**Background**

Wire-harness shops wrap cables in cloth or PVC tape by hand, which is slow and leaves an uneven lap. They need a benchtop vertical tape winding machine: the operator holds the harness while the machine winds tape round it. We expect to sell 200 a year at a middle price. Cost matters, but a day's steady work matters more.

**Goals**

- Wind harnesses of 3 to 25 mm. They are long and branched, with connectors already fitted, so they must go in and come out sideways.
- Wind a spiral at 60 mm of harness a second or faster, with 19 mm tape half lapped.
- Also wind a counted number of turns at one spot. Speed can be set, and both directions are available.
- Set the tape's pull at least from 1 to 2 N on a roll worn down to 80 mm.
- Part the tape as the harness is taken out, and keep its end ready for the next one. Parting takes up to 20 N.
- Change a roll without tools.

**Constraints**

- Tape 5 to 25 mm wide, on rolls up to 110 mm and 150 g, with cores of 38 or 32 mm.
- Operators push the harness up or down with as much as 40 N.
- Bench space 350 x 300 mm. Height 400 mm, including the largest roll wherever it moves.
- No more than 12 kg. It stands free on the bench and must not walk.
- Hands work close to the moving parts. A hand must be able to stall the drive, and an emergency stop must halt it within 0.5 s.
- Supply 100–240 V, 50/60 Hz, through an IEC 60320 C14 inlet. The shops' foot pedals have a two-pin GX12 plug. The stop button follows IEC 60947-5-1, for a 22 mm hole.
- Indoor use for a full shift a day, among lint and tape glue.

The designer's answer:

## What has to go round, and how hard

A harness with its connectors on can be neither threaded through a hole nor spun. So the roll orbits the harness, and the orbit needs a gap.

- **Speed:** half-lapped 19 mm tape advances 9.5 mm a turn, so 60 mm/s needs 380 rpm. I take 500 rpm: 500/60 × 9.5 = 79 mm/s.
- **Torque:** a sticking roll may pull as hard as the cut, and 20 N of tape pull on a 25 mm harness is 20 × 0.0125 = 0.25 N m. Half a roll out of balance adds 0.075 × 9.81 × 0.073 = 0.05 N m.
- **Spin:** a full roll pulls outward with 0.15 × 0.073 × 52.4² = 30 N.
- **Hands:** 40 N at the front end of the harness guide, 65 mm ahead of the ring's track, tilts the ring with 2.6 N m.

## Getting past the gap

| Question | Chosen | Rejected, and why |
|---|---|---|
| Letting the harness in | C-shaped ring, 32 mm slot | Closed ring with a gate: a latch to work for every harness, on a part that spins |
| Driving the ring | Two pinions | One pinion: no drive over the 45° gap in the teeth. Belt: the gap's chord is 0.9 mm shorter than its arc (34.4 against 35.3), so the belt slackens every turn |
| Guiding the ring | Vee wheels and rollers | Greased groove: 40 N × 0.15 × 0.044 m = 0.26 N m of friction, half the drive's torque, and lint sticks in it |
| Parting the tape | Fixed blade, sprung guard | Powered knife: needs current on the spinning ring |
| Stand | Two milled halves | Bent sheet: still needs a machined seat for the head. Casting: tooling spread over 200 a year |

The ring has 72 teeth of module 1.25, less the eight that the slot removes. Its pinions, of 20 and 36 teeth, stand 52° apart, so one is always in mesh. Both run on one 24-tooth drive gear. The motor sits 71.8 mm from the ring's axis, where the loop of four gears closes in phase.

A 0.2 N m motor gives 0.2 × 3 × 0.9 = 0.54 N m at the ring, and 0.81 N m at the driver's current limit.

## Holding an open ring true

A 4 mm steel track with a 90° vee rim runs in five guide wheels, which take thrust and tilt. The slot and the track's eased ends span 66°, so at most two wheels lose the full rim at once. Six ball-bearing rollers in the bore stop the ring from escaping toward the head's mouth.

Every wheel's and roller's axle is held at both ends. The two end wheels and all six rollers stand on eccentrics of 0.2 mm throw, by which the play is set to 0.02 mm.

The head hangs on a bracket held by two M5 screws, 8.5 mm above the lower edge of its seat. The hand load alone pulls them with 40 × 91/8.5 = 430 N in all, nearly all of it on the screw next to the harness, which is still light for an M5 of class 8.8, with its proof load of 8,200 N.

## From roll to blade

The roll's axis lies 73 mm above the ring's: half the 30 mm trough, its 2.5 mm wall, 0.5 mm of air and half a 110 mm roll. A counterweight opposite balances a half-used roll.

Three printed fingers grip a 32 mm core. A second chuck for 38 mm cores would need a hex key at each change, so a printed sleeve fills these cores out instead: its ridges bite into the core, and grooves in its bore take the ridges of the fingers. A spring presses a steel washer on a laminate lining and so brakes the chuck. At its tightest this gives 46 N × 0.3 × 7.25 mm = 0.10 N m. The PTFE washer in front of the hub adds 0.02, which makes 3 N on an 80 mm roll. Four turns slacker it gives 0.6 N.

The tape passes a knurled roller and a 3 mm slit at the back of the trough. It crosses felt to a bare land at the lower jaw's tip. When the harness is drawn out and down, the tape's glue grips the land, the tape pushes the guard aside, and it parts on the teeth. On 5 mm of land, 20 N over 19 mm tape is 0.2 MPa of shear.

## Stopping beside a hand

The firmware is to run the machine only while the pedal is held. One emergency-stop contact cuts the motor bridge's supply and the other the holding brake's, so the brake closes whatever the controller does. A magnet and Hall switch find the position where the slot faces the operator.

## Materials and processes for 200 a year

No piece needs a mould or die.

| Pieces | Material | Process and what it asks |
|---|---|---|
| Base plate | Mild steel S235 | Laser cut, tapped, coated; 10 mm thick, as ballast |
| Pedestal body and cover, bracket, gear housing and cover, shoe cap, arms, jaws, guard | Aluminium 6061-T6 | Milled, anodised; inside corners take a cutter's radius |
| Track ring | 42CrMo4 | Turned, slotted, nitrided; ground last, since slotting lets it spring |
| Gear ring, carrier | Aluminium 7075-T6 | Turned, slotted, hard anodised; gear ring hobbed while closed |
| Drive gear; pinions | C45; acetal | Turned and hobbed |
| Wheel, roller and pinion axles, sleeves, bearing spacers, cutter post, counterweight | Stainless 303 | Turned |
| Chuck axle, roller pin; tape roller | 42CrMo4; brass C360 | Turned, nickel plated |
| Chuck, core sleeve, motor cover, keys, wire cover | PA12 | Nylon powder printing |
| Blade; springs | Spring steel | Laser cut and ground; wound |
| Driver plate; pressure washer | 6061-T6; stainless 304 | Laser cut; the washer's tabs bent |
| Drag lining; mains barrier; overlay; felt | Phenolic laminate; PC V0; PC; felt | Laser cut; the barrier folded, the felt laid hot round a form |
| Panel, driver and sensor boards | FR4 | Made as printed circuits |

Bought: motor with brake, encapsulated 24 V supply, guide wheels, bearings, stop, inlet, pedal socket, display, switches, feet and fasteners.

## Order of assembly

1. Fit panel, stop, inlet, socket, supply, barrier and driver in the open pedestal body, then screw it to the base.
2. Mount the motor and drive gear on the bracket, and the bracket on the body.
3. Build the head on the bench: axles, track between its end wheels, the other wheels and rollers, sensor, pinions, gear ring, cap and cover. Set the eccentrics, then add the carrier with its jaws already on, and the arms.
4. Slide the head over the drive gear. Its 32.5 mm tip circle passes the 34 mm bore. Screw the head on from behind.
5. Plug in, then close the motor cover and pedestal.

## Check against the brief

The model that follows lacks the hood, the stronger guide wheels, the larger base, the wider mouth and the chuck's move outward that are called for below. It must not be released without them, nor before the buyer has answered the question there.

| Target | Verdict |
|---|---|
| Harness to 25 mm, sideways | Met for half-lapped winding: 26.7 mm at the narrowest place, between upper jaw and felt. Half-lapped cloth tape adds about 4 × 0.25 = 1 mm to a 25 mm bundle, so 26 mm must come out. The upper jaw therefore ends short of the land; reaching over it, it would leave only 25.8 mm. Missed for more than three turns at one spot: a fourth makes 25 + 4 × 0.5 = 27 mm, so the mouth must widen. Harnesses of 3 mm are to be tested |
| 60 mm/s | Met: 79 mm/s, with the motor at 1,500 of its rated 1,600 rpm |
| Counted turns, set speed, stop at the mouth | To be tested; the firmware is still to be written |
| Both directions | Winding met by the drive; parting missed in reverse (below) |
| Pull 1–2 N | 0.6–3 N at a friction of 0.3 on the lining; to be tested |
| Parting at 20 N, end kept ready | To be tested with real tapes |
| Roll change without tools | 32 mm cores need none: they are pushed over barbs 0.6 mm proud, with a force still to be measured. For 38 mm cores the sleeve is pushed in by hand; its grip is to be tested |
| Tape and roll sizes | Widths and 32 mm cores met: 26 mm between disc and barbs. 38 mm cores are to be tested on their sleeve. Missed with a 110 mm roll that bulges by more than the 0.5 mm between it and the guide (below) |
| 40 N by hand | Missed: an estimated 118 N of thrust on the worst wheel, or up to 121 N with the core sleeve, against a rated 123 N, leaves too little margin (below) |
| Bench space and height | Met: 300 x 250 mm; the roll's orbit reaches 362 mm, which leaves 38 mm for the hood and the chuck's move |
| 12 kg | Met: about 10 kg estimated, 5.9 kg of it the base; the changes called for may add at most 2 kg |
| Does not walk | To be tested: about 18 N of unbalance at worst, and 0.0076 × 0.073 × 52.4² = 1.5 N more with the core sleeve, against 98 N of weight. Missed when a hand lifts the harness with 40 N at top speed: 40 × 0.19 + 19.5 × 0.17 = 10.9 N m about the rear feet, against 98 × 0.1 = 9.8 N m, raises the front feet at each turn. The base must be deeper or heavier |
| Stalls under a hand | Met: 0.81/0.128 = 6 N at the roll's edge and 18 N at the ring's rim; 11 and 29 N if the current limit, which is firmware, should fail |
| Hands close to the moving parts | Missed: the orbit has no guard (below) |
| Stop within 0.5 s | To be tested; estimated 0.15 s plus the brake's closing time |
| Supply, inlet, pedal, stop hole | Met: 100–240 V supply, loaded with about 3 of its 3.75 A at the driver's current limit; C14 inlet; two-pin GX12 socket; 22.3 mm hole for the 22 mm stop |
| Full shift among lint and glue | To be tested; gears and track need grease monthly |
| Middle price | Not costed; pieces and bought parts must be priced for 200 a year before release |

Weak spots, which I accept where no change is named:

- The orbit has no guard. Low torque limits the push, but not the moving roll's momentum. A clear hood must close round it, open only where the harness lies and along its way in and out, with a switch that cuts the drive and closes the brake when it is lifted; a hand's reach through that opening has to be worked out.
- The guide wheels have almost no margin in thrust when spin and hand load add up. A broken one lets the spinning ring tilt beside a hand, so wheels rated for more thrust must go in. The second one already barely lets the drive gear by as the head slides on, so gear train and housing must be laid out anew round the larger wheels.
- In reverse the roll is turned over and its glue faces away from the land. The operator must hold the stopped roll with a thumb to part the tape. To the buyer: may he lift the hood for this, or must the upper jaw get its own land, blade and guard, and move outward with the chuck so that the mouth keeps its width?
- A bulging 110 mm roll will rub on the guide. The chuck must move outward by what real rolls bulge, with the counterweight reset to match.
- The pull rises as the roll shrinks.
- Eight eccentrics are set by hand.

design.py (build123d, millimetres) builds the pieces and their assembly, and ends with product, the parts list, where each made piece names the folder of its shop programs. Its other words: bodies: what moves as one, the first standing still; joins: how the copies of a body hold; joints: a tree, each at 0 in the pose drawn; after: joints that move first; stops: copies that meet at the end of a range; couples: gears, screws, belts and cables; springs: their two ends; order: each copy with the way it comes from, and how far; show: about six seconds of the product at work; along: threaded on before the wire is fixed; yearly: how many are made in a year; spec: the ratings, loads, sizes and flows of such a product; aside: pushed off its place meanwhile; drives: what moves each axis; tools: tool points with their payload; harnesses: wires and cables with their ends, holds and runs, cut to length. Part 1 of 4:

FILE: design.py
"""Benchtop vertical tape winding machine: an open gear ring carries a roll of tape round a hand-fed wire harness."""

import math

from build123d import *


def polar(r, angle, about=(0, 0)):
    return about[0] + r * math.cos(math.radians(angle)), about[1] + r * math.sin(math.radians(angle))


def heading(a, b):
    return math.degrees(math.atan2(b[1] - a[1], b[0] - a[0]))


def grid(dx, dy, about=(0, 0)):
    return [(about[0] + i * dx / 2, about[1] + j * dy / 2) for i in (-1, 1) for j in (-1, 1)]


# ---- Fasteners, ISO metric coarse
PITCH = {2.5: 0.45, 3: 0.5, 4: 0.7, 5: 0.8, 6: 1}
CLEAR = {2.5: 2.9, 3: 3.4, 4: 4.5, 5: 5.5, 6: 6.6}
CAP_HEAD = {3: (5.5, 2.5), 4: (7, 3), 5: (8.5, 4), 6: (10, 5)}  # ISO 4762: head, key
BUTTON_HEAD = {3: (5.7, 1.65, 2), 4: (7.6, 2.2, 2.5), 6: (10.5, 3.3, 4)}  # ISO 7380: head, height, key
PAN_HEAD = {2.5: (5, 2.1), 3: (5.6, 2.4), 4: (8, 3.1)}  # ISO 7045: head, height
SUNK_KEY = {2.5: 1.5, 3: 2, 4: 2.5, 5: 3}  # ISO 10642
SUNK_HEAD = 2.24  # head diameter over thread diameter
WASHER, LOCK_WASHER = (3.2, 7, 0.5), (4.3, 8, 0.8)  # ISO 7089 M3 and DIN 6798 M4: bore, across, height
RUN = 0.06  # play of a running fit, taken off the shaft
SLIP = 0.02  # play of a locating fit
REAM_STOCK, REAM_SHORT = 0.2, 0.5  # a reamer's pilot hole is so much narrower and deeper
RELIEF = {4: (3.1, 1.4)}  # thread relief: diameter, width
DRILL_POINT = 0.3  # length of a 118 degree point over its diameter
SHAFT_EDGE = 0.3

# ---- Base
BASE_L, BASE_W, BASE_T, BASE_R = 300, 250, 10, 12
FOOT_D, FOOT_SOLE, FOOT_H, FOOT_SEAT, FOOT_BORE, FOOT_RECESS = 25, 22, 7, 3, 6.3, 12
FEET = grid(250, 200)
DECK = FOOT_H + BASE_T

# ---- Pedestal; its heights count from the top of the base
PED_L, PED_H, PED_KNEE, PED_LEAN, PED_TOP_R = 200, 120, 43, 20, 3
PED_FRONT, PED_SEAM, PED_REAR = -35.5, -19.5, 39
PED_EDGE, SEAM_EDGE, EDGE_RUN_OUT = 0.8, 0.3, 2
FLANGE_Y, FLANGE_H, FLANGE_SINK = 55, 25, 7
EDGE_END = FLANGE_H + EDGE_RUN_OUT + 0.3
FLANGE_PITCH, FLANGE_SCREW_Y = 45, 46.5
FLANGE_SCREW_X = [(k - 1.5) * FLANGE_PITCH for k in range(4)]
BASE_HOLES = FEET + [(x, side * FLANGE_SCREW_Y) for x in FLANGE_SCREW_X for side in (-1, 1)]
PED_SCREWS, PED_SCREW_SINK, PED_THREAD = [(-66, 113.5), (92.5, 113.5)], 5.5, 12
PED_WALL, PED_FLOOR, PED_ROOF, PANEL_ROOF, PANEL_WALL, PED_POCKET_R = 5, 8, 17, 11, 6, 8.5
DORMER_RUN, DORMER_RADII = 10, (3, 6.5)  # the roof rises over the panel board

# ---- Control panel; places count from the middle of the overlay
OVERLAY_W, OVERLAY_H, OVERLAY_T, OVERLAY_R, OVERLAY_GAP = 43, 73, 0.5, 3, 0.5
OVERLAY_Y, OVERLAY_UP = 10, 39  # across the pedestal, and up its slope from the knee
DISPLAY_W, DISPLAY_H, DISPLAY_T, DISPLAY_AT = 30.5, 16, 8, (0, 16.5)
DIGIT_PITCH, DIGIT_W, DIGIT_H, DIGIT_SLANT, SEGMENT, SEGMENT_T, DECIMAL_POINT = 10, 5.4, 9.4, 10, (3.7, 1), 0.3, (3.6, -4.8)
KEY_W, KEY_R, KEY_PROUD = 8, 2, 0.4
KEY_FLANGE_W, KEY_FLANGE, KEY_FLOAT, KEY_TRAVEL = 10.5, 1, 0.5, 0.25  # the flange stays off the wall, so that no switch is held down
KEY_HOLE, DISPLAY_WINDOW, WINDOW_R = KEY_W + 2 * OVERLAY_GAP, (DISPLAY_W + 2, DISPLAY_H + 2), 2.2  # under the overlay
KEYS = grid(26.5, 22, (0, -9))
SWITCH_H, SWITCH_LEGS, SWITCH_LEG_HOLE, KEY_SOCKET, KEY_SOCKET_D, DISPLAY_ROWS = 7, (6.5, 4.5), 1.1, 2.5, 3.4, 12.7
BOARD_T, BOARD_R, BOARD_HOLE = 1.6, 2, 3.2
PANEL_SPACER = KEY_FLOAT + KEY_FLANGE + SWITCH_H - KEY_SOCKET
PANEL_BOARD, PANEL_BOARD_AT = (44, 65), (0, -2)
PANEL_SCREW_PITCH = (36, 57)
PANEL_SCREWS = grid(*PANEL_SCREW_PITCH, PANEL_BOARD_AT)

# ---- Electrics in the pedestal
STOP_AT, STOP_HOLE, STOP_D = (-47, 61), 22.3, 22  # IEC 60947-5-1, 22 mm
STOP_HEAD, STOP_SKIRT, STOP_COLLAR, STOP_COLLAR_H, STOP_RISE, STOP_TRAVEL = 38, 30, 33, 4.5, 23, 3
STOP_HEAD_H, STOP_ARROW_RADII, STOP_ARROW_ARC, STOP_SEAM_Z, STOP_SEAM = 9, (10.5, 12), 70, 0.8, 0.6
STOP_TABS, STOP_TAB, STOP_DEPTH, STOP_THREAD, STOP_STEM, STOP_NUT = grid(8.8, 12), (2.8, 0.5, 6), 30, 13, 12, (STOP_D, 25, 4)
STOP_SOLDER_Z = 1 - STOP_DEPTH - STOP_TAB[2]
DRIVER_SCREWS = [(-10.5, 84.5), (32.5, 84.5)]
DRIVER_AT, DRIVER_BOARD, DRIVER_HOLES, DRIVER_PLATE, DRIVER_PLATE_R, DRIVER_PLATE_T = (16, 75), (84, 48), (76, 40), (88, 52), 4, 6
DRIVER_PLATE_SCREWS = [(x - DRIVER_AT[0], z - DRIVER_AT[1]) for x, z in DRIVER_SCREWS]
STANDOFF_H, STANDOFF_STUD, STANDOFF_FLATS, STANDOFF_NECK = 8, 6, 5.5, 0.75
DRIVER_STANDOFF_Z = DRIVER_PLATE_T + WASHER[2]  # washers keep the studs short of the wall
SUPPLY_AT, SUPPLY_SIZE, SUPPLY_R, SUPPLY_HOLES, SUPPLY_THREAD = (-10, 4), (109, 52, 33.5), 2, (98, 33), 5  # encapsulated, with M3 inserts underneath
SUPPLY_SCREWS, KEY_WAY_D = grid(*SUPPLY_HOLES, SUPPLY_AT), 8  # key and screws pass through the base
SUPPLY_LEDGE, SUPPLY_LEDGE_H, TERMINAL_BLOCK, TERMINAL_PITCH, TERMINAL_ENTRY = 11, 12, (9, 15, 11), 7.5, (3, 4)  # a screw terminal at each end
TERMINAL_X, TERMINAL_Z = SUPPLY_SIZE[0] / 2 - SUPPLY_LEDGE + TERMINAL_BLOCK[0], SUPPLY_LEDGE_H + TERMINAL_ENTRY[1]
BARRIER_X, BARRIER_TOP, BARRIER_T, BARRIER_R, BARRIER_PLAY = (5, 61), 69, 1, 2, 0.5  # it starts on the supply and steps up over the inlet
BARRIER_FOOT, BARRIER_END = PED_FLOOR + SUPPLY_SIZE[2], PED_L / 2 - PED_WALL - BARRIER_PLAY
BARRIER_W = PED_REAR - PED_FRONT - 2 * (PED_WALL + BARRIER_PLAY)
INLET_AT, INLET_CUT, INLET_CUT_R, INLET_SCREWS, INLET_T = (9.5, 42), (27.5, 47.5), 2, (-20, 20), 3  # IEC 60320 C14
INLET_ROCKER, INLET_TILT, INLET_SOCKET_Y, INLET_DEPTH = (0, 14, 2), 9, -13.5, 24
INLET_FLANGE, INLET_WELL = [(15, -26, 2), (25.5, 0, 5), (15, 26, 2)], [(12.3, -8.3, 0), (12.3, 3.3, 0), (7.3, 8.3, 0)]  # right halves
INLET_PINS, ROCKER_TABS = [(-7, INLET_SOCKET_Y - 2), (7, INLET_SOCKET_Y - 2), (0, INLET_SOCKET_Y + 2)], grid(8, 7, INLET_ROCKER)
PEDAL_AT, PEDAL_HOLE, PEDAL_RECESS, PEDAL_WALL, PEDAL_PINS = (9.5, 85), 12.2, 24, 2, [(-2.7, 0), (2.7, 0)]  # GX12 socket
PEDAL_D, PEDAL_FLANGE, PEDAL_BORE, PEDAL_NOSE, PEDAL_BACK, PEDAL_NUT_H = 12, 15, 9.6, 9.5, 6.5, 2
PEDAL_INSERT_L, PEDAL_PIN_D, PEDAL_PIN_L, PEDAL_SOLDER_Z = 7.5, 1, 17.5, -10
EARTH_AT = (56, -8)

# ---- Head. Its frame: origin on the ring axis in the housing's rear face, X into the slot, Z forward along the harness
AXIS_X, AXIS_Z, HEAD_TILT = -3, 233.5, 15
UPPER_JAW, LOWER_JAW, THROAT_R = -7.5, -13, 25.5
HEAD_OUTLINE = [(UPPER_JAW, 0, 0), (LOWER_JAW, 0, 0), (LOWER_JAW, -66, 6), (88.5, -74.5, 15), (98.5, 26, 22), (49, 49.5, 25), (33.5, 78.5, 25), (UPPER_JAW, 78.5, 25)]
HOUSING_T, COVER_T, HEAD_EDGE, HOUSING_LIP_R, COVER_LIP_R = 16.5, 6.5, 0.5, 3, 1
GROOVE_R, GROOVE_FLOOR = 47, 2.4
BOSS_R, BOSS_TOP, CAP_T, CAP_TIP_R = 32, 14, 5, 2
CHAMBER_FLOOR, SENSOR_PAD, GEAR_ROOM, SCREW_ROOM_R, CUSP_R = 5, 9, 0.75, 5.5, 1.2
COVER_SCREWS = [(65, 27.5), (7, 67), (6, -62), (62, -66)]
COVER_DOWELS, DOWEL_D, COVER_DOWEL_SEAT, COVER_THREAD = [(88, 17), (15, -64)], 3, 6, 11
DOWEL_SLOT_L, AXLE_PLAY, GEAR_RECESS = 4, 0.1, 1.5  # in the cover: the second dowel's slot, play round the pinion axles' tips, room over the drive gear
PRY_AT, PRY_D, PRY_DEPTH = (44, -72.5), 10, 1.5  # a notch under the cover's lower edge
GREASE_AT, GREASE_D = (21.5, 56), 18
GREASE_PLUG_T, GREASE_PLUG_PRESS, GREASE_BORE, GREASE_SLOT_W, GREASE_FLOOR = 6, 0.6, 14, 7, 5.5  # the slot leads from the port to the track's vee
WIRE_BAY = [(64, -20, 0), (71, -68, 4), (83.5, -67, 6), (88.6, -45, 6), (87.5, -20, 0)]

# ---- Gear train: the drive gear turns two pinions, which stand further apart than the ring's gap
MODULE, PRESSURE_ANGLE, BACKLASH = 1.25, 20, 0.08
RING_TEETH = 72
DRIVE_TEETH, PINION_TEETH = 24, (20, 36)
MOTOR_REACH, MOTOR_ANGLE = 71.8, -41  # at this distance the loop of four gears closes in phase
MOTOR_AT = polar(MOTOR_REACH, MOTOR_ANGLE)
TEETH_Z, TEETH_W = 9.5, 6.5  # in front of the guide wheels
DRIVE_HUB_D, DRIVE_HUB_H, GEAR_SET_SCREW, PINION_HUB_D, PINION_HUB_H = 14, 6.5, 5, 18, 3  # the drive gear is set on a 1 mm feeler over the bracket's pilot
PINION_BORE, PINION_PRESS, SHIM_T = 11.5, 0.08, 0.5
BEARING_BORE, BEARING_D, BEARING_W, BEARING_RACE, BEARING_EDGE = 5, 13, 4, 7.6, 0.2  # 695 to ISO 15
AXLE_D, SHOULDER_D, SPACER_BORE, SPACER_T = BEARING_BORE - 0.01, 7, BEARING_BORE + 0.1, TEETH_W + PINION_HUB_H - 2 * BEARING_W
AXLE_FLOOR, AXLE_Z, AXLE_END, COVER_SEAT = 1.4, 1.5, HOUSING_T + 3.5, 4.5
PINION_AXLE = [(BEARING_BORE + SLIP, CHAMBER_FLOOR), (SHOULDER_D, TEETH_Z - PINION_HUB_H), (AXLE_D, AXLE_END)]


def pitch_r(teeth):
    return MODULE * teeth / 2


def pinion_place(teeth, side):
    to_ring, to_motor = pitch_r(RING_TEETH + teeth), pitch_r(DRIVE_TEETH + teeth)
    spread = math.acos((to_ring**2 + MOTOR_REACH**2 - to_motor**2) / (2 * to_ring * MOTOR_REACH))
    return polar(to_ring, MOTOR_ANGLE + side * math.degrees(spread))


def meshed(phase, teeth, at, other_teeth, other_at):
    """The angle of a tooth of the other gear, if this one has a tooth at phase."""
    line = heading(at, other_at)
    return line + 180 - (180 - (line - phase) * teeth) / other_teeth


PINIONS = [pinion_place(teeth, side) for teeth, side in zip(PINION_TEETH, (-1, 1))]
RING_PHASE = 180 / RING_TEETH
PINION_PHASES = [meshed(RING_PHASE, RING_TEETH, (0, 0), teeth, at) for teeth, at in zip(PINION_TEETH, PINIONS)]
DRIVE_PHASE = meshed(PINION_PHASES[0], PINION_TEETH[0], PINIONS[0], DRIVE_TEETH, MOTOR_AT) % (360 / DRIVE_TEETH) + 90

# ---- Motor, bracket and cover. Their frame: origin on the motor axis in the bracket's front face, Y up, Z forward
MOTOR_X, MOTOR_Z = polar(MOTOR_REACH, MOTOR_ANGLE - HEAD_TILT, (AXIS_X, AXIS_Z))
MOTOR_D, MOTOR_L, MOTOR_PILOT, MOTOR_PILOT_H, SHAFT_D, SHAFT_L, SHAFT_FLAT = 45, 70, 16, 2, 5, 20, 2
MOTOR_BRAKE_D, MOTOR_BRAKE_L, MOTOR_LEADS_Z = 39, 14, -7
MOTOR_SCREW_CIRCLE, MOTOR_THREAD, MOTOR_JOINTS, SHAFT_INSIDE = 25, 5, (-12, 9 - MOTOR_L), 20
MOTOR_SCREWS = [polar(MOTOR_SCREW_CIRCLE / 2, 90 * k) for k in range(4)]
CUP_D, CUP_L, CUP_WALL, CUP_EDGE = 59, 73, 2, 2.5
CUP_SCREW_ANGLES, CUP_SCREW_IN, CUP_FLAT = (160, 340), 5, 0.3
VENT_RADII, VENT_W, VENT_EYE, VENT_SPOKE, VENT_SPOKE_ANGLE = (9, 16.5, 24), 3.6, 6, 2.5, 15
BRACKET_T, BRACKET_LEFT, BRACKET_RIGHT = 20, 42, 35
NOTCH_X, NOTCH_W = MOTOR_X + (BRACKET_RIGHT - BRACKET_LEFT) / 2, BRACKET_LEFT + BRACKET_RIGHT + 0.1
BRACKET_WEB, PILOT_D, PILOT_H, SPIGOT_H = 4, 34, 2, 9
BRACKET_SCREWS, BRACKET_SCREW_SINK = [(0, 111.5), (42, 111.5)], 8.5
BRACKET_HOLES = [(x - MOTOR_X, DECK + z - MOTOR_Z) for x, z in BRACKET_SCREWS]
BRACKET_FOOT = DECK + PED_H - PED_ROOF - MOTOR_Z
SPIGOT_D, MOTOR_WELL = CUP_D - 2 * CUP_WALL - 0.3, MOTOR_D + 1
HOUSING_SCREW_R, HOUSING_SCREW_ANGLES, HOUSING_SCREW_SEAT, HOUSING_SCREW_BORE = 25.6, (0, 36, 72, 200), 15.2, 6  # from behind, beside the motor
WIRE_R, WIRE_ANGLE, WIRE_HOLE, WIRE_RISER = 26, 315, 10, 13  # hole and riser pass the plugs
LEAD_SLOT_R, LEAD_SLOT_W, SPIGOT_GAP = 24, 9, 12
WIRE_AT = polar(WIRE_R, WIRE_ANGLE)
HEAD_SCREWS = [polar(HOUSING_SCREW_R, a) for a in HOUSING_SCREW_ANGLES]
HOUSING_SCREWS = [polar(HOUSING_SCREW_R, a + HEAD_TILT, MOTOR_AT) for a in HOUSING_SCREW_ANGLES]
HOUSING_WIRE_AT = polar(WIRE_R, WIRE_ANGLE + HEAD_TILT, MOTOR_AT)

# ---- The home switch's lead runs in a groove under the gears to the bracket. A cover shuts it in, and two saddles on this grip its sleeve
WIRE_GROOVE, WIRE_GROOVE_W, WIRE_FLOOR = [(44, 33), (52, 39.2), (56.5, 33), (61, 14), (82, -2), (84.5, -44), HOUSING_WIRE_AT], 5, 2
WIRE_COVER_W, WIRE_COVER_T, WIRE_COVER_LAP, WIRE_COVER_PLAY, WIRE_COVER_START = 7, 1.5, 1, 0.4, 6  # it starts beside the sensor board
WIRE_COVER_EARS = [(60, 19.5), (66, 19.5)], [(82, -49), (75.5, -48.5)]  # each from the groove to its screw: on the sensor's shelf, and on the chamber's floor
WIRE_COVER_SCREWS = [Pos(*ear[1], z) for ear, z in zip(WIRE_COVER_EARS, (SENSOR_PAD, CHAMBER_FLOOR))]
SADDLES = [Pos(*WIRE_GROOVE[k], WIRE_FLOOR) * Rot(0, 0, heading(*WIRE_GROOVE[k : k + 2])) * Pos(along, 0) for k, along in ((2, 13), (4, 37))]
SADDLE_L, SADDLE_LIFT, LEAD_D, LEAD_SQUEEZE = 5, 0.3, 2.2, 0.4

# ---- Ring and its guides. The track's vee rim runs in five guide wheels, which take the rotor's thrust and tilt, and six rollers in its bore
# keep it in them. Every axle is held at both ends. The two end wheels and all rollers stand on eccentrics, by which the play is set
RING_R, SLOT_W = pitch_r(RING_TEETH) + MODULE, 32
TRACK_Z, TRACK_T, GEAR_T, CARRIER_T = 3.9, 4, 9, 11
CARRIER_TIP_R = 1.5
VEE_R, VEE_LAND, RING_PLAY = 44, 0.6, 0.02  # to the point of the 90 degree vee; its flat; play at each wheel and roller
TRACK_R, VEE_FLANK = VEE_R - VEE_LAND / 2, (TRACK_T - VEE_LAND) / 2
RIM_ARC, RIM_LEAD_R, RIM_LEAD_ARC, BORE_ARC, TRACK_TIP_R, END_TOOTH_X = 147, 24, 40, 142, 1.5, -42.3  # lead-ins of 0.6 at the slot
RING_BORE_R, GEAR_HUB_R, GEAR_HUB_H, CARRIER_RECESS = 36, 42, 2, 3
GEAR_Z = TRACK_Z + TRACK_T
CARRIER_Z = GEAR_Z + GEAR_T
FACE_Z = CARRIER_Z + CARRIER_T
WHEEL_BORE, WHEEL_D, WHEEL_W, WHEEL_RACE, WHEEL_VEE_R = 4, 14.83, 6.35, 6.3, 5.94  # vee guide wheel, size W0
ROLLER_D, ROLLER_W, ROLLER_RACE = 9, 4, 5.6  # 684 to ISO 15, with the wheels' bore
WHEELS = [polar(VEE_R + RING_PLAY + WHEEL_VEE_R, a) for a in (-94, -31, 20, 53, 87.5)]  # the drive gear passes the second as the head goes on
ROLLER_START, ROLLER_PITCH = -101.5, 38.5
ROLLERS = [polar(RING_BORE_R - RING_PLAY - ROLLER_D / 2, ROLLER_START + k * ROLLER_PITCH) for k in range(6)]
FIXED_WHEELS, END_WHEELS, WHEEL_Z = WHEELS[1:-1], [WHEELS[0], WHEELS[-1]], TRACK_Z + (TRACK_T - WHEEL_W) / 2
WHEEL_ROOM_R, ROLLER_ROOM_D, THROW = 8, 10, 0.2
END_SEATS, ROLLER_SEATS = [[polar(THROW, heading((0, 0), at) - 90, at) for at in places] for places in (END_WHEELS, ROLLERS)]  # the eccentrics stand at mid-travel
AXLE_FOOT_D, AXLE_FOOT_Z, AXLE_FLOAT, AXLE_LEAD_IN = 8, 0.8, 0.1, 0.8
JOURNAL_D, JOURNAL_SHORT, SLEEVE_BORE, SLEEVE_D = WHEEL_BORE - 0.01, 0.5, WHEEL_BORE + 0.1, 5.5
TIP_D, TIP_SEAT = DOWEL_D, DOWEL_D + SLIP  # the seats pass the eccentrics' M3, and take the reamer of the dowels' slip holes
THIN_NUT, TIP_OUT, TIP_THREAD, TIP_SLOT_W, TIP_SLOT = (3, 5.5, 1.5), 2.5, 3.3, 0.5, 0.8  # ISO 4035 M3; the slot for a screwdriver lies along the throw
CAP_R, CAP_ARC, NUT_NOTCH_W = 35.5, (-113, 103), 8.5
WHEEL_AXLE = [(AXLE_FOOT_D + SLIP, GROOVE_FLOOR), (SLEEVE_D, WHEEL_Z), (JOURNAL_D, HOUSING_T - JOURNAL_SHORT), (TIP_D, AXLE_END)]  # pressed into the housing
WHEEL_SLEEVE_L, ROLLER_SLEEVE_L = HOUSING_T - WHEEL_Z - WHEEL_W, BOSS_TOP - TRACK_Z - ROLLER_W
COVER_NUT_Z, CAP_NUT_Z = HOUSING_T + COVER_T, BOSS_TOP + CAP_T - TIP_OUT
WHEEL_ECCENTRIC = WHEEL_Z, HOUSING_T - JOURNAL_SHORT, COVER_NUT_Z + TIP_OUT  # ends of shoulder, journal and tip; the arms hide its nut
ROLLER_AXLE = TRACK_Z, BOSS_TOP - JOURNAL_SHORT, CAP_NUT_Z + TIP_OUT
BETWEEN_ROLLERS = [polar((THROAT_R + BOSS_R) / 2 + 0.5, ROLLER_START + (k + 0.5) * ROLLER_PITCH) for k in range(len(ROLLERS) - 1)]
CAP_SCREWS, CAP_THREAD = BETWEEN_ROLLERS[::2], 8.5
CAP_PINS, PIN_D, BOSS_PIN_SEAT, CAP_PIN_SEAT = BETWEEN_ROLLERS[1::2], 2, 5, 3.5
RING_SCREW_R, RING_SCREW_SINK = 39.2, 4
RING_SCREWS = [polar(RING_SCREW_R, a) for a in (84, 96, -84, -96)]
RING_DOWELS = [polar(RING_SCREW_R, a) for a in (-130, 130)]  # they tie the slender rings' ends to the stiff carrier
RING_DOWEL_SEAT, CARRIER_DOWEL_SEAT = 2.6, 5
HOME_ANGLE, MAGNET_Z, MAGNET_D, MAGNET_T, MAGNET_GLUE, HALL_R = 37, 19.8, 4, 2, 0.1, 50
SENSOR_BOARD, SENSOR_R, SENSOR_SPACER = (14, 19), 55.5, 3
SENSOR_SHELF, SENSOR_SHELF_R = (SENSOR_BOARD[0] + 8, SENSOR_BOARD[1] + 2, 3.5), SENSOR_R - 3
SENSOR_SCREWS, SENSOR_THREAD, HALL_PITCH, HALL_SLOT, HALL_POCKET = [(3, side * 5.7) for side in (-1, 1)], 6.3, 1.27, (10, 4), 5

# ---- Harness guide
GUIDE_W, GUIDE_WALL, GUIDE_L, GUIDE_JAW, GUIDE_TIP_R = 30, 2.5, 43, 28, 1  # the upper jaw ends short of the land, to let a wound harness out
TAPE_SLIT = (-2.5, 0.5)  # the tape comes in at the back, between the cutter seat and the guide
GUIDE_FLANGE_R, GUIDE_FLANGE_T, GUIDE_FLANGE_END, GUIDE_SCREW_R, GUIDE_SCREW_ANGLE, GUIDE_SCREW_PITCH = 24.5, 2.5, TAPE_SLIT[0] + 0.3, 21.3, 4, 22.5
GUIDE_SCREWS = [polar(GUIDE_SCREW_R, GUIDE_SCREW_ANGLE), (0, GUIDE_SCREW_R), (-GUIDE_SCREW_PITCH, GUIDE_SCREW_R)]
FELT_T, FELT_L, FELT_END = 2, GUIDE_L - 2, -24

# ---- Arms, chuck and counterweight
ARM_T, ARM_ROOT, ARM_SCREW_X, ARM_SCREW_Y = 5, 33.5, 12, 40.5
ARM_SCREWS = grid(2 * ARM_SCREW_X, 2 * ARM_SCREW_Y)
ROLL_D, ROLL_ROOM = 110, 0.5  # the largest roll of tape just clears the guide
CHUCK_AT, CHUCK_ARM_EDGE, CHUCK_ARM_END = (-3.5, GUIDE_W / 2 + GUIDE_WALL + ROLL_ROOM + ROLL_D / 2), -19.5, 82
CHUCK_ARM = [(CHUCK_ARM_EDGE, ARM_ROOT, 6), (17, ARM_ROOT, 5), (19.5, 44, 6), (33.5, 52, 12), (30, 75, 12), (8, CHUCK_ARM_END, 30), (CHUCK_ARM_EDGE, CHUCK_ARM_END, 10)]
ARM_SLOT, ARM_SLOT_W = [(4, 61), (22, 54.5)], 5
WEIGHT_AT, WEIGHT_D, WEIGHT_L, WEIGHT_EDGE = (0, -78), 22, 29, 0.8
TOMMY_D, TOMMY_ANGLE, TOMMY_Z, SPANNER_D, SPANNER_AT = 4, 150, 21, 3.5, polar(7.5, -23)
WEIGHT_THREAD, TOMMY_DEPTH, SPANNER_DEPTH = 13, 8, 6
WEIGHT_ARM_W, WEIGHT_ARM_END, WEIGHT_ARM_R = 37, 89.5, 5
CHUCK_CORE, CHUCK_H, SLEEVE_CORE, TAPE_W = 32, 41, 38, 25  # the chuck fits the smaller core, and a sleeve on it the larger
DISC_D, DISC_T, DISC_EDGE, HUB_D, HUB_H, HUB_EDGE = 50, 3.5, 0.8, 17, 12.5, 1
SHROUD_D, SHROUD_H, CHUCK_GAP = 22, 2, 4
FINGER_W, FINGER_T, FINGER_TIP_T, FINGER_TIP_R = 13.5, 2.4, 1.8, 3
FINGER_PLAY, FINGER_GRIP = 0.2, 0.35  # in the core, at the finger's root and under its barb
BARB_Z, BARB_H, BARB_RAMP, RIB_T, RIB_END = DISC_T + TAPE_W + 1, 0.6, 1.5, 1.8, 2
RIDGE_W, RIDGE_BITE, RIDGE_L = 2, 0.45, 16  # a tapered ridge on each finger bites into the cardboard core next to the disc, and drives even a narrow roll
CHUCK_AXLE_D, CHUCK_THREAD, CHUCK_SEAT, BUSH_LIP, DRAG_POCKET, PRINT_PLAY = 6, 4, 10, 1, 7.5, 0.6
CHUCK_BUSH = CHUCK_AXLE_D, 8, 10  # wrapped bush to ISO 3547: bore, outside, length
AXLE_COLLAR, TENSION_SCREW_L = (9, 1.5), 8
DRAG_WASHER_D, DRAG_WASHER_BORE, DRAG_WASHER_T, PRESSURE_WASHER_T = 18, 11, 1.5, 0.5
HUB_WASHER_BORE, HUB_WASHER_D, HUB_WASHER_T, TENSION_WASHER = 6.4, 12, 1.6, (4.3, 9, 0.8)  # PTFE, under an ISO 7089 M4
TAB_R, TAB_W, TAB_H, TAB_POCKET = 11, 3, 4, (2, 2.7)  # the pressure washer's tabs
DRAG_SPRING_D, DRAG_WIRE, DRAG_COILS, DRAG_FREE = 14, 1.5, 2, 12
SCREW_IN = 1  # so much further in, the tension screw stops at 46 N and 0.12 N m; four turns back from there it gives 9 N and 0.025 N m
ARM_TOP = FACE_Z + ARM_T
CHUCK_Z = ARM_TOP + CHUCK_GAP
DRAG_Z = ARM_TOP + DRAG_WASHER_T + PRESSURE_WASHER_T
DRAG_FITTED = CHUCK_Z + DRAG_POCKET - DRAG_Z
TENSION_Z = CHUCK_Z + CHUCK_SEAT + HUB_WASHER_T
CHUCK_AXLE_L = TENSION_Z - SCREW_IN - ARM_TOP
CHUCK_AXLE = [AXLE_COLLAR, (CHUCK_AXLE_D - RUN, CHUCK_AXLE_L)]  # its heights count from the arm's front

# ---- Cutter: the lower jaw ends in a bare land and a fixed blade behind a sprung guard. As the harness is drawn out and down, the tape's glue
# takes hold on the land, which bears the pull from then on; the tape presses the guard away and parts on the teeth. Heights count from the ring's face
PIVOT, TAPE_ROLLER_AT, POST_D = (-32, -21.5), (41, 7), 5
BLADE_ANGLE, BLADE_Z, BLADE_L, BLADE_T, BLADE_UP, BLADE_DOWN, BLADE_BEVEL = 210, 11, 29, 0.5, 12, 9.5, 20
BLADE_TEETH, BLADE_TOOTH_H, BLADE_R, BLADE_ROOM, TOOTH_ROOM, TOOTH_ROOM_R, BLADE_THREAD = 16, 0.9, 1.5, 0.5, 3.5, 2.2, 4.5
BLADE_SCREWS = [(-4.5, BLADE_L / 2 + k * 9) for k in (-1, 0, 1)]
SEAT_FACE, SEAT_UP, SEAT_DOWN, CHEEK_ROOT = 6.5, 10.5, 7, 6.5  # from the pivot to the blade's face, and along this to nose, heel and cheek
CHEEK_FOOT, SEAT_HEEL = [polar(y, BLADE_ANGLE + 90, polar(SEAT_FACE, BLADE_ANGLE, PIVOT)) for y in (-CHEEK_ROOT, SEAT_DOWN)]
JAW_TOP, JAW_BOTTOM, SEAT_CREST, SEAT_BLEND, SEAT_TIP_R, EAR_T = -GUIDE_W / 2, -19, (38, -1), 5.5, 1.2, 9
LAND_FOOT, LAND_RAMP, LAND_SLOPES, LAND_R = (-32, JAW_TOP), 60, (10, 18), 36  # crowned, and just proud of a tape drawn from the roller to the guard
LAND_START = polar(5.1, 180 - LAND_RAMP, LAND_FOOT)
LAND_CROWN = polar(4.2, 180 + LAND_SLOPES[0], LAND_START)
CHEEK_TIP = polar(10, 180 + LAND_SLOPES[1], LAND_CROWN)  # a cheek at each end of the blade carries the harness over the teeth
FELT_FLAT = -LAND_FOOT[0] - SEAT_BLEND * math.tan(math.radians(LAND_RAMP / 2))
SEAT_NOSE = [(*LAND_FOOT, SEAT_BLEND), (*LAND_START, 2), (*LAND_CROWN, LAND_R), (*CHEEK_TIP, 2), (*CHEEK_FOOT, SEAT_BLEND), (*SEAT_HEEL, 0), (-26.5, -26, 3), (-25.5, JAW_BOTTOM, SEAT_BLEND)]
SEAT_BELLY = [(30, -6, SEAT_BLEND), (18, TAPE_SLIT[0], 3), (0, TAPE_SLIT[0], 0), (0, JAW_TOP, 0), *SEAT_NOSE, (14, JAW_BOTTOM, 40), (33, -15.5, 30), (56, -3, 0)]
SEAT_BACK, SEAT_EAR = [(47, 0.5, 15), (*SEAT_CREST, 3)], [(43.5, 15, 2), (33, 9, 2), (*SEAT_CREST, SEAT_BLEND)]
SEAT_SCREWS, SEAT_SCREW_SINK, SEAT_THREAD = [PIVOT, (21, -11.5), (31, -10.5)], 6.5, 9  # from the carrier's back
GUARD_ANGLE, GUARD_REACH, GUARD_W, GUARD_BAR_T, GUARD_T, GUARD_L, GUARD_R = 168, 20.5, 7, 5, 5, 38, 1
GUARD_HUB_R, GUARD_BLEND, GUARD_Z, GUARD_FLOAT = 5.5, 5.5, GUIDE_L + 0.4, 0.2
CUTTER_SWING, STOP_PIN_L = 70, 8
STOP_PIN = polar((SEAT_FACE + PIN_D / 2) / math.cos(math.radians(CUTTER_SWING / 2)), BLADE_ANGLE - CUTTER_SWING / 2)  # in the guard; it meets the seat's face at both ends of the swing
SPRING_POCKET_D, SPRING_POCKET, POST_SEAT, POST_THREAD = 9, 6, 8, 7
POST_Z = GUIDE_L - SPRING_POCKET
RETURN_L = GUARD_Z - POST_Z
CUTTER_POST = [(POST_D + SLIP, 0), (6, RETURN_L), (POST_D - RUN, RETURN_L + GUARD_T + GUARD_FLOAT)]
TAPE_ROLLER_D, TAPE_ROLLER_L, TAPE_ROLLER_FLOAT = 7, 28.5, 0.3
ROLLER_COLLAR_D, ROLLER_COLLAR_T, ROLLER_COLLAR_FLATS, ROLLER_STUD = 7.8, 2, 7, 8
STUD = [(4, -RELIEF[4][1]), (RELIEF[4][0], 0)]  # M4 with its relief
ROLLER_PIN_L = ROLLER_COLLAR_T + TAPE_ROLLER_L + TAPE_ROLLER_FLOAT
ROLLER_PIN = [(ROLLER_COLLAR_D, ROLLER_COLLAR_T), (POST_D - RUN, ROLLER_PIN_L)]
RETURN_WIRE, RETURN_COIL, RETURN_TURNS, RETURN_KNEE, RETURN_LEG = 0.6, 7.5, 6.25, 1, 3
RETURN_PRELOAD = 100  # degrees: 15 N mm keep the guard up against 8 from spin and weight at top speed
RETURN_PITCH, RETURN_HOLE = (RETURN_L - 2 * RETURN_KNEE) / RETURN_TURNS, 1
RETURN_LEGS = [(RETURN_COIL / 2, -RETURN_KNEE), (-RETURN_KNEE, RETURN_COIL / 2)]

# ---- Frames of the modules in the machine
LEAN = math.radians(PED_LEAN)
PEDESTAL = Pos(0, 0, DECK)
PANEL_FACE = Plane((-PED_L / 2 + OVERLAY_UP * math.sin(LEAN), OVERLAY_Y, PED_KNEE + OVERLAY_UP * math.cos(LEAN)), (0, -1, 0), (-math.cos(LEAN), 0, math.sin(LEAN)))
END_FACE = Plane.YZ.offset(PED_L / 2)
PANEL = PEDESTAL * PANEL_FACE.location
INLET = PEDESTAL * END_FACE.location * Pos(*INLET_AT)
PEDAL = PEDESTAL * END_FACE.location * Pos(*PEDAL_AT, -PED_WALL)
FORWARD, BACKWARD, FLIP, OUTWARD = Rot(90, 0, 0), Rot(-90, 0, 0), Rot(180, 0, 0), Rot(0, 90, 0)
STOP = PEDESTAL * Pos(STOP_AT[0], PED_REAR, STOP_AT[1]) * BACKWARD
DRIVER = PEDESTAL * Pos(DRIVER_AT[0], PED_REAR - PED_WALL, DRIVER_AT[1]) * FORWARD
SUPPLY = PEDESTAL * Pos(*SUPPLY_AT, PED_FLOOR)
HEAD = Pos(AXIS_X, PED_SEAM, AXIS_Z) * FORWARD * Rot(0, 0, -HEAD_TILT)
BRACKET = Pos(MOTOR_X, PED_SEAM, MOTOR_Z) * FORWARD
DRIVE = HEAD * Pos(*MOTOR_AT) * Rot(0, 0, DRIVE_PHASE)
SENSOR_IN_HEAD = Rot(0, 0, HOME_ANGLE) * Pos(SENSOR_R, 0, SENSOR_PAD)
SENSOR = HEAD * SENSOR_IN_HEAD
RING_FACE = HEAD * Pos(0, 0, FACE_Z)
CHUCK = HEAD * Pos(*CHUCK_AT)
BLADE_IN_SEAT = Pos(*PIVOT, BLADE_Z) * Rot(0, 0, BLADE_ANGLE) * Pos(SEAT_FACE, 0)
BLADE = RING_FACE * BLADE_IN_SEAT
POST = RING_FACE * Pos(*PIVOT, POST_Z)
GUARD = RING_FACE * Pos(*PIVOT, GUARD_Z)
EAR = RING_FACE * Pos(*TAPE_ROLLER_AT, EAR_T)
CORE_SLEEVE = Pos(-97, -83, DECK)

UP = (Align.CENTER, Align.CENTER, Align.MIN)
DOWN = (Align.CENTER, Align.CENTER, Align.MAX)


# ---- Sketches and features that several pieces share


def at_y(y):
    """A plane across the machine, with X to the right and Y up, looking forward."""
    return Plane.XZ.offset(-y)


def level(points, z):
    return [Pos(*p, z) for p in points]


def outline(corners):
    """A polygon through (x, y, corner radius)."""
    with BuildSketch() as sketch:
        Polygon(*[c[:2] for c in corners], align=None)
        for x, y, r in corners:
            if r:
                fillet(sketch.vertices().sort_by_distance((x, y, 0))[0], r)
    return sketch.sketch


def symmetric(half):
    return outline(half + [(-x, y, r) for x, y, r in reversed(half)])


def blunted(shape, r):
    """The sketch with its sharp corners rounded."""
    edges = shape.face().outer_wire().order_edges()
    corners = [b @ 0 for a, b in zip(edges, [*edges[1:], edges[0]]) if (a % 1).get_angle(b % 0) > 5]
    with BuildSketch() as sketch:
        add(shape)
        fillet([sketch.vertices().sort_by_distance(p)[0] for p in corners], r)
    return sketch.sketch


def track_of(points, width):
    """What a cutter of this width clears along the points."""
    with BuildSketch() as sketch:
        for a, b in zip(points, points[1:]):
            with Locations(((a[0] + b[0]) / 2, (a[1] + b[1]) / 2)):
                SlotCenterToCenter(math.dist(a, b), width, rotation=heading(a, b))
    return sketch.sketch


def u_shape(r, length):
    """A half circle about the origin, with straight sides toward -X."""
    with BuildSketch() as sketch:
        with BuildLine():
            ThreePointArc((0, -r), (r, 0), (0, r))
            Polyline((0, r), (-length, r), (-length, -r), (0, -r))
        make_face()
    return sketch.sketch


def sector(inner, outer, start, end):
    with BuildSketch() as sketch:
        with BuildLine():
            CenterArc((0, 0), outer, start, end - start)
            Line(polar(outer, end), polar(inner, end))
            CenterArc((0, 0), inner, end, start - end)
            Line(polar(inner, start), polar(outer, start))
        make_face()
    return sketch.sketch


def gear_outline(teeth, phase=0):
    """Involute spur teeth, one of them centred on phase."""
    pitch, pressure = pitch_r(teeth), math.radians(PRESSURE_ANGLE)
    base, root, tip = pitch * math.cos(pressure), pitch - 1.25 * MODULE, pitch + MODULE
    low = max(base, root)

    def half(r):
        roll = math.acos(min(base / r, 1))
        return math.degrees((math.pi * MODULE / 2 - BACKLASH) / (2 * pitch) + math.tan(pressure) - pressure - math.tan(roll) + roll)

    radii = [low + (tip - low) * f for f in (0, 0.12, 0.35, 0.65, 1)]
    with BuildLine() as tooth:
        for side in (-1, 1):
            Spline(*[polar(r, side * half(r)) for r in radii])
            if root < low:
                Line(polar(root, side * half(low)), polar(low, side * half(low)))
        CenterArc((0, 0), tip, -half(tip), 2 * half(tip))
        CenterArc((0, 0), root, half(low), 360 / teeth - 2 * half(low))
    with BuildSketch() as sketch:
        add(Face(Wire([edge.rotate(Axis.Z, phase + 360 * k / teeth) for k in range(teeth) for edge in tooth.edges()])))
    return sketch.sketch


def drill(places, d, depth):
    """Holes that run from each place down its -Z."""
    with Locations(*places):
        Cylinder(d / 2, depth, align=DOWN, mode=Mode.SUBTRACT)


def drill_pointed(places, d, depth):
    drill(places, d, depth)
    with Locations(*places), Locations((0, 0, -depth)):
        Cone(0, d / 2, DRILL_POINT * d, align=DOWN, mode=Mode.SUBTRACT)


def tap_blind(places, d, depth):
    drill(places, d, depth)
    drill(places, d - PITCH[d], depth + 2 * PITCH[d])


def ream_blind(places, d, depth):
    drill(places, d, depth)
    drill(places, round(d - REAM_STOCK, 1), depth + REAM_SHORT)


def countersink(places, d, depth):
    """Clearance holes for ISO 10642 screws."""
    drill(places, CLEAR[d], depth)
    with Locations(*places):
        Cone(d / 2, SUNK_HEAD * d / 2, (SUNK_HEAD - 1) * d / 2, align=DOWN, mode=Mode.SUBTRACT)


def counterbore(places, d, depth, sink):
    """Clearance holes for ISO 4762 screws."""
    drill(places, CLEAR[d], depth)
    drill(places, CAP_HEAD[d][0] + 1, sink)


def turned(steps, start=0, edge=SHAFT_EDGE, lead_in=None):
    """A shaft along Z through (diameter, end) steps, chamfered at both ends; lead_in is a larger chamfer at the last."""
    with BuildPart() as shaft:
        for d, end in steps:
            with Locations((0, 0, start)):
                Cylinder(d / 2, end - start, align=UP)
            start = end
        for end, size in ((0, edge), (-1, lead_in or edge)):
            chamfer(shaft.edges().filter_by(GeomType.CIRCLE).sort_by(Axis.Z)[end], size)
    return shaft.part


def make_sleeve(bore, outside, height):
    with BuildPart() as sleeve:
        Cylinder(outside / 2, height, align=UP)
        Hole(bore / 2)
    return sleeve.part


# ---- Stand


def slope_x(z, inset=0):
    return -PED_L / 2 + (z - PED_KNEE) * math.tan(LEAN) + inset / math.cos(LEAN)


def pedestal_profile():
    return outline([(-PED_L / 2, 0, 0), (PED_L / 2, 0, 0), (PED_L / 2, PED_H, PED_TOP_R), (slope_x(PED_H), PED_H, PED_TOP_R), (-PED_L / 2, PED_KNEE, 0)])


def pedestal_room():
    left, right, roof, dormer = PANEL_WALL - PED_L / 2, PED_L / 2 - PED_WALL, PED_H - PED_ROOF, PED_H - PANEL_ROOF
    step = MOTOR_X - BRACKET_LEFT - DORMER_RUN
    return outline([(left, PED_FLOOR, PED_POCKET_R), (right, PED_FLOOR, PED_POCKET_R), (right, roof, PED_POCKET_R), (step, roof, DORMER_RADII[0]),
                    (step - DORMER_RUN, dormer, PED_POCKET_R), (slope_x(dormer, PANEL_WALL), dormer, DORMER_RADII[1]),
                    (left, PED_KNEE - PANEL_WALL * math.tan(LEAN / 2), PED_POCKET_R)])


def pedestal_half(wall_y, side):
    """One half of the pedestal, from the seam to its wall, with its flange, flange holes and pocket."""
    with BuildPart() as half:
        extrude(at_y(PED_SEAM) * pedestal_profile(), abs(wall_y - PED_SEAM), dir=(0, side, 0))
        seam, wall = half.faces().filter_by(Axis.Y).sort_by(Axis.Y, reverse=side < 0)
        chamfer([e for e in wall.edges() if e.center().Z > 1], PED_EDGE)
        seam, wall = half.faces().filter_by(Axis.Y).sort_by(Axis.Y, reverse=side < 0)
        chamfer([e for e in seam.edges() if e.center().Z > 1], SEAM_EDGE)
        with Locations((0, (side * FLANGE_Y + wall_y - side * PED_WALL) / 2, 0)):
            Box(PED_L, FLANGE_Y - abs(wall_y) + PED_WALL, FLANGE_H, align=UP)
        rim = half.faces().filter_by(Axis.Y).sort_by(Axis.Y, reverse=side < 0)[-1]
        chamfer([e for e in rim.edges() if e.center().Z > 1], PED_EDGE)
        # the wall's chamfer runs out above the flange
        with Locations((0, wall_y - side * PED_WALL / 2, FLANGE_H)):
            Box(PED_L, PED_WALL, EDGE_RUN_OUT + 0.2, align=UP)
        with Locations(*[Pos(end * (PED_L / 2 + EDGE_RUN_OUT - PED_EDGE), wall_y, EDGE_END) * Rot(side * 90, 0, 0) for end in (-1, 1)]):
            Cone(EDGE_RUN_OUT, 0, EDGE_RUN_OUT, align=UP, mode=Mode.SUBTRACT)
        extrude(at_y(PED_SEAM) * pedestal_room(), abs(wall_y - PED_SEAM) - PED_WALL, dir=(0, side, 0), mode=Mode.SUBTRACT)
        counterbore([Pos(x, side * FLANGE_SCREW_Y, FLANGE_H) for x in FLANGE_SCREW_X], 6, FLANGE_H, FLANGE_SINK)
    return half.part


def make_base_plate():
    with BuildPart() as base:
        with BuildSketch():
            RectangleRounded(BASE_L, BASE_W, BASE_R)
        extrude(amount=BASE_T)
        drill(level(BASE_HOLES, BASE_T), 6, BASE_T)  # M6
        drill(level(SUPPLY_SCREWS, BASE_T), KEY_WAY_D, BASE_T)
    return base.part


def make_pedestal_body():
    with BuildPart() as body:
        add(pedestal_half(PED_REAR, 1))
        tap_blind([Pos(x, PED_SEAM, z) * FORWARD for x, z in PED_SCREWS], 5, PED_THREAD)
        # notch and screws for the motor bracket
        with Locations((NOTCH_X, PED_SEAM + BRACKET_T / 2, PED_H)):
            Box(NOTCH_W, BRACKET_T, PED_ROOF, align=DOWN, mode=Mode.SUBTRACT)
        counterbore([Pos(x, PED_REAR, z) * BACKWARD for x, z in BRACKET_SCREWS], 5, PED_REAR - PED_SEAM - BRACKET_T, BRACKET_SCREW_SINK)
        # rear wall: emergency stop and driver plate
        drill([Pos(STOP_AT[0], PED_REAR, STOP_AT[1]) * BACKWARD], STOP_HOLE, PED_WALL)
        drill([Pos(x, PED_REAR, z) * BACKWARD for x, z in DRIVER_SCREWS], CLEAR[4], PED_WALL)
        # sloping wall: overlay recess, display window, key holes and M3 holes for the board
        with BuildSketch(PANEL_FACE):
            RectangleRounded(OVERLAY_W + 2 * OVERLAY_GAP, OVERLAY_H + 2 * OVERLAY_GAP, OVERLAY_R + OVERLAY_GAP)
        extrude(amount=-2 * OVERLAY_T, mode=Mode.SUBTRACT)
        with BuildSketch(PANEL_FACE):
            with Locations(DISPLAY_AT):
                RectangleRounded(*DISPLAY_WINDOW, WINDOW_R)
            with Locations(*KEYS):
                RectangleRounded(KEY_HOLE, KEY_HOLE, WINDOW_R)
        extrude(amount=-PANEL_WALL, mode=Mode.SUBTRACT)
        drill([PANEL_FACE.location * Pos(*p) for p in PANEL_SCREWS], 3, PANEL_WALL + 1)
        # end wall: mains inlet and pedal socket
        with BuildSketch(END_FACE):
            with Locations(INLET_AT):
                RectangleRounded(*INLET_CUT, INLET_CUT_R)
                with Locations(*[(x, 0) for x in INLET_SCREWS]):
                    Circle(3 / 2)  # M3
            with Locations(PEDAL_AT):
                Circle(PEDAL_HOLE / 2)
        extrude(amount=-PED_WALL, mode=Mode.SUBTRACT)
        drill([END_FACE.location * Pos(*PEDAL_AT)], PEDAL_RECESS, PED_WALL - PEDAL_WALL)
        # floor: the supply's screws come from below; M4 for the earth screw
        countersink([Pos(*p) * FLIP for p in SUPPLY_SCREWS], 3, PED_FLOOR)
        drill(level([EARTH_AT], PED_FLOOR), 4, PED_FLOOR)
    return body.part


def make_pedestal_cover():
    with BuildPart() as cover:
        add(pedestal_half(PED_FRONT, -1))
        counterbore([Pos(x, PED_FRONT, z) * FORWARD for x, z in PED_SCREWS], 5, PED_SEAM - PED_FRONT, PED_SCREW_SINK)
    return cover.part


def make_overlay():
    with BuildPart() as overlay:
        with BuildSketch():
            RectangleRounded(OVERLAY_W, OVERLAY_H, OVERLAY_R)
            with Locations(DISPLAY_AT):
                Rectangle(DISPLAY_W + 2 * OVERLAY_GAP, DISPLAY_H + 2 * OVERLAY_GAP, mode=Mode.SUBTRACT)
            with Locations(*KEYS):
                RectangleRounded(KEY_W + 2 * OVERLAY_GAP, KEY_W + 2 * OVERLAY_GAP, KEY_R + OVERLAY_GAP, mode=Mode.SUBTRACT)
        extrude(amount=OVERLAY_T)
    return overlay.part


def make_key():
    with BuildPart() as key:
        with BuildSketch():
            RectangleRounded(KEY_FLANGE_W, KEY_FLANGE_W, KEY_R)
        extrude(amount=KEY_FLANGE)
        with BuildSketch():
            RectangleRounded(KEY_W, KEY_W, KEY_R)
        extrude(amount=KEY_FLANGE + KEY_FLOAT + PANEL_WALL - OVERLAY_T + KEY_PROUD)
        fillet(key.edges().group_by(Axis.Z)[-1], KEY_PROUD)
        drill_pointed([FLIP], KEY_SOCKET_D, KEY_SOCKET)  # presses on the switch's button; the flange keeps the key in
    return key.part


def bare_board(size, screws):
    with BuildPart() as board:
        with BuildSketch():
            RectangleRounded(*size, BOARD_R)
            with Locations(*screws):
                Circle(BOARD_HOLE / 2, mode=Mode.SUBTRACT)
        extrude(amount=BOARD_T)
    return board.part


def on_panel_board(p):
    return p[0] - PANEL_BOARD_AT[0], p[1] - PANEL_BOARD_AT[1]


def make_panel_board():
    with BuildPart() as board:
        add(bare_board(PANEL_BOARD, grid(*PANEL_SCREW_PITCH)))
        drill(level([leg for key in KEYS for leg in grid(*SWITCH_LEGS, on_panel_board(key))], BOARD_T), SWITCH_LEG_HOLE, BOARD_T)
    return board.part


def make_driver_board():
    return bare_board(DRIVER_BOARD, grid(*DRIVER_HOLES))

def make_sensor_board():
    return bare_board(SENSOR_BOARD, SENSOR_SCREWS)


def make_driver_plate():
    with BuildPart() as plate:
        with BuildSketch():
            RectangleRounded(*DRIVER_PLATE, DRIVER_PLATE_R)
        extrude(amount=DRIVER_PLATE_T)
        drill(level(grid(*DRIVER_HOLES), DRIVER_PLATE_T), 3, DRIVER_PLATE_T)  # M3
        drill(level(DRIVER_PLATE_SCREWS, DRIVER_PLATE_T), 4, DRIVER_PLATE_T)  # M4
    return plate.part


def make_mains_barrier():
    """With the supply's case it shuts the inlet and all mains wires off from the low-voltage wiring."""
    (start, step), t, r = BARRIER_X, BARRIER_T, BARRIER_R
    with BuildPart() as barrier:
        extrude(outline([(start, BARRIER_FOOT, 0), (step + t, BARRIER_FOOT, r + t), (step + t, BARRIER_TOP, r), (BARRIER_END, BARRIER_TOP, 0),
                         (BARRIER_END, BARRIER_TOP + t, 0), (step, BARRIER_TOP + t, r + t), (step, BARRIER_FOOT + t, r), (start, BARRIER_FOOT + t, 0)]), BARRIER_W)
    return barrier.part


# ---- Fixed head


def bracket_profile():
    r = CUP_D / 2
    left, right = (-BRACKET_LEFT, BRACKET_FOOT + PED_ROOF), (BRACKET_RIGHT, BRACKET_FOOT + PED_ROOF)
    tangents = [polar(r, heading((0, 0), p) + side * math.degrees(math.acos(r / math.hypot(*p)))) for p, side in ((left, -1), (right, 1))]
    with BuildSketch() as sketch:
        with BuildLine():
            Polyline(tangents[0], left, (left[0], BRACKET_FOOT), (right[0], BRACKET_FOOT), right, tangents[1])
            ThreePointArc(tangents[1], (0, r), tangents[0])
        make_face()
    return sketch.sketch


def lead_slot():
    return track_of([polar(MOTOR_D / 2 - LEAD_SLOT_W / 2, WIRE_ANGLE), polar(LEAD_SLOT_R, WIRE_ANGLE)], LEAD_SLOT_W)


def spigot_gaps():
    """For the motor's leads, and for the heads of the housing's screws."""
    gaps = [(WIRE_ANGLE, SPIGOT_GAP), *[(a, LEAD_SLOT_W) for a in HOUSING_SCREW_ANGLES]]
    return [track_of([polar(MOTOR_D / 2 - width / 2, a), polar(CUP_D / 2, a)], width) for a, width in gaps]
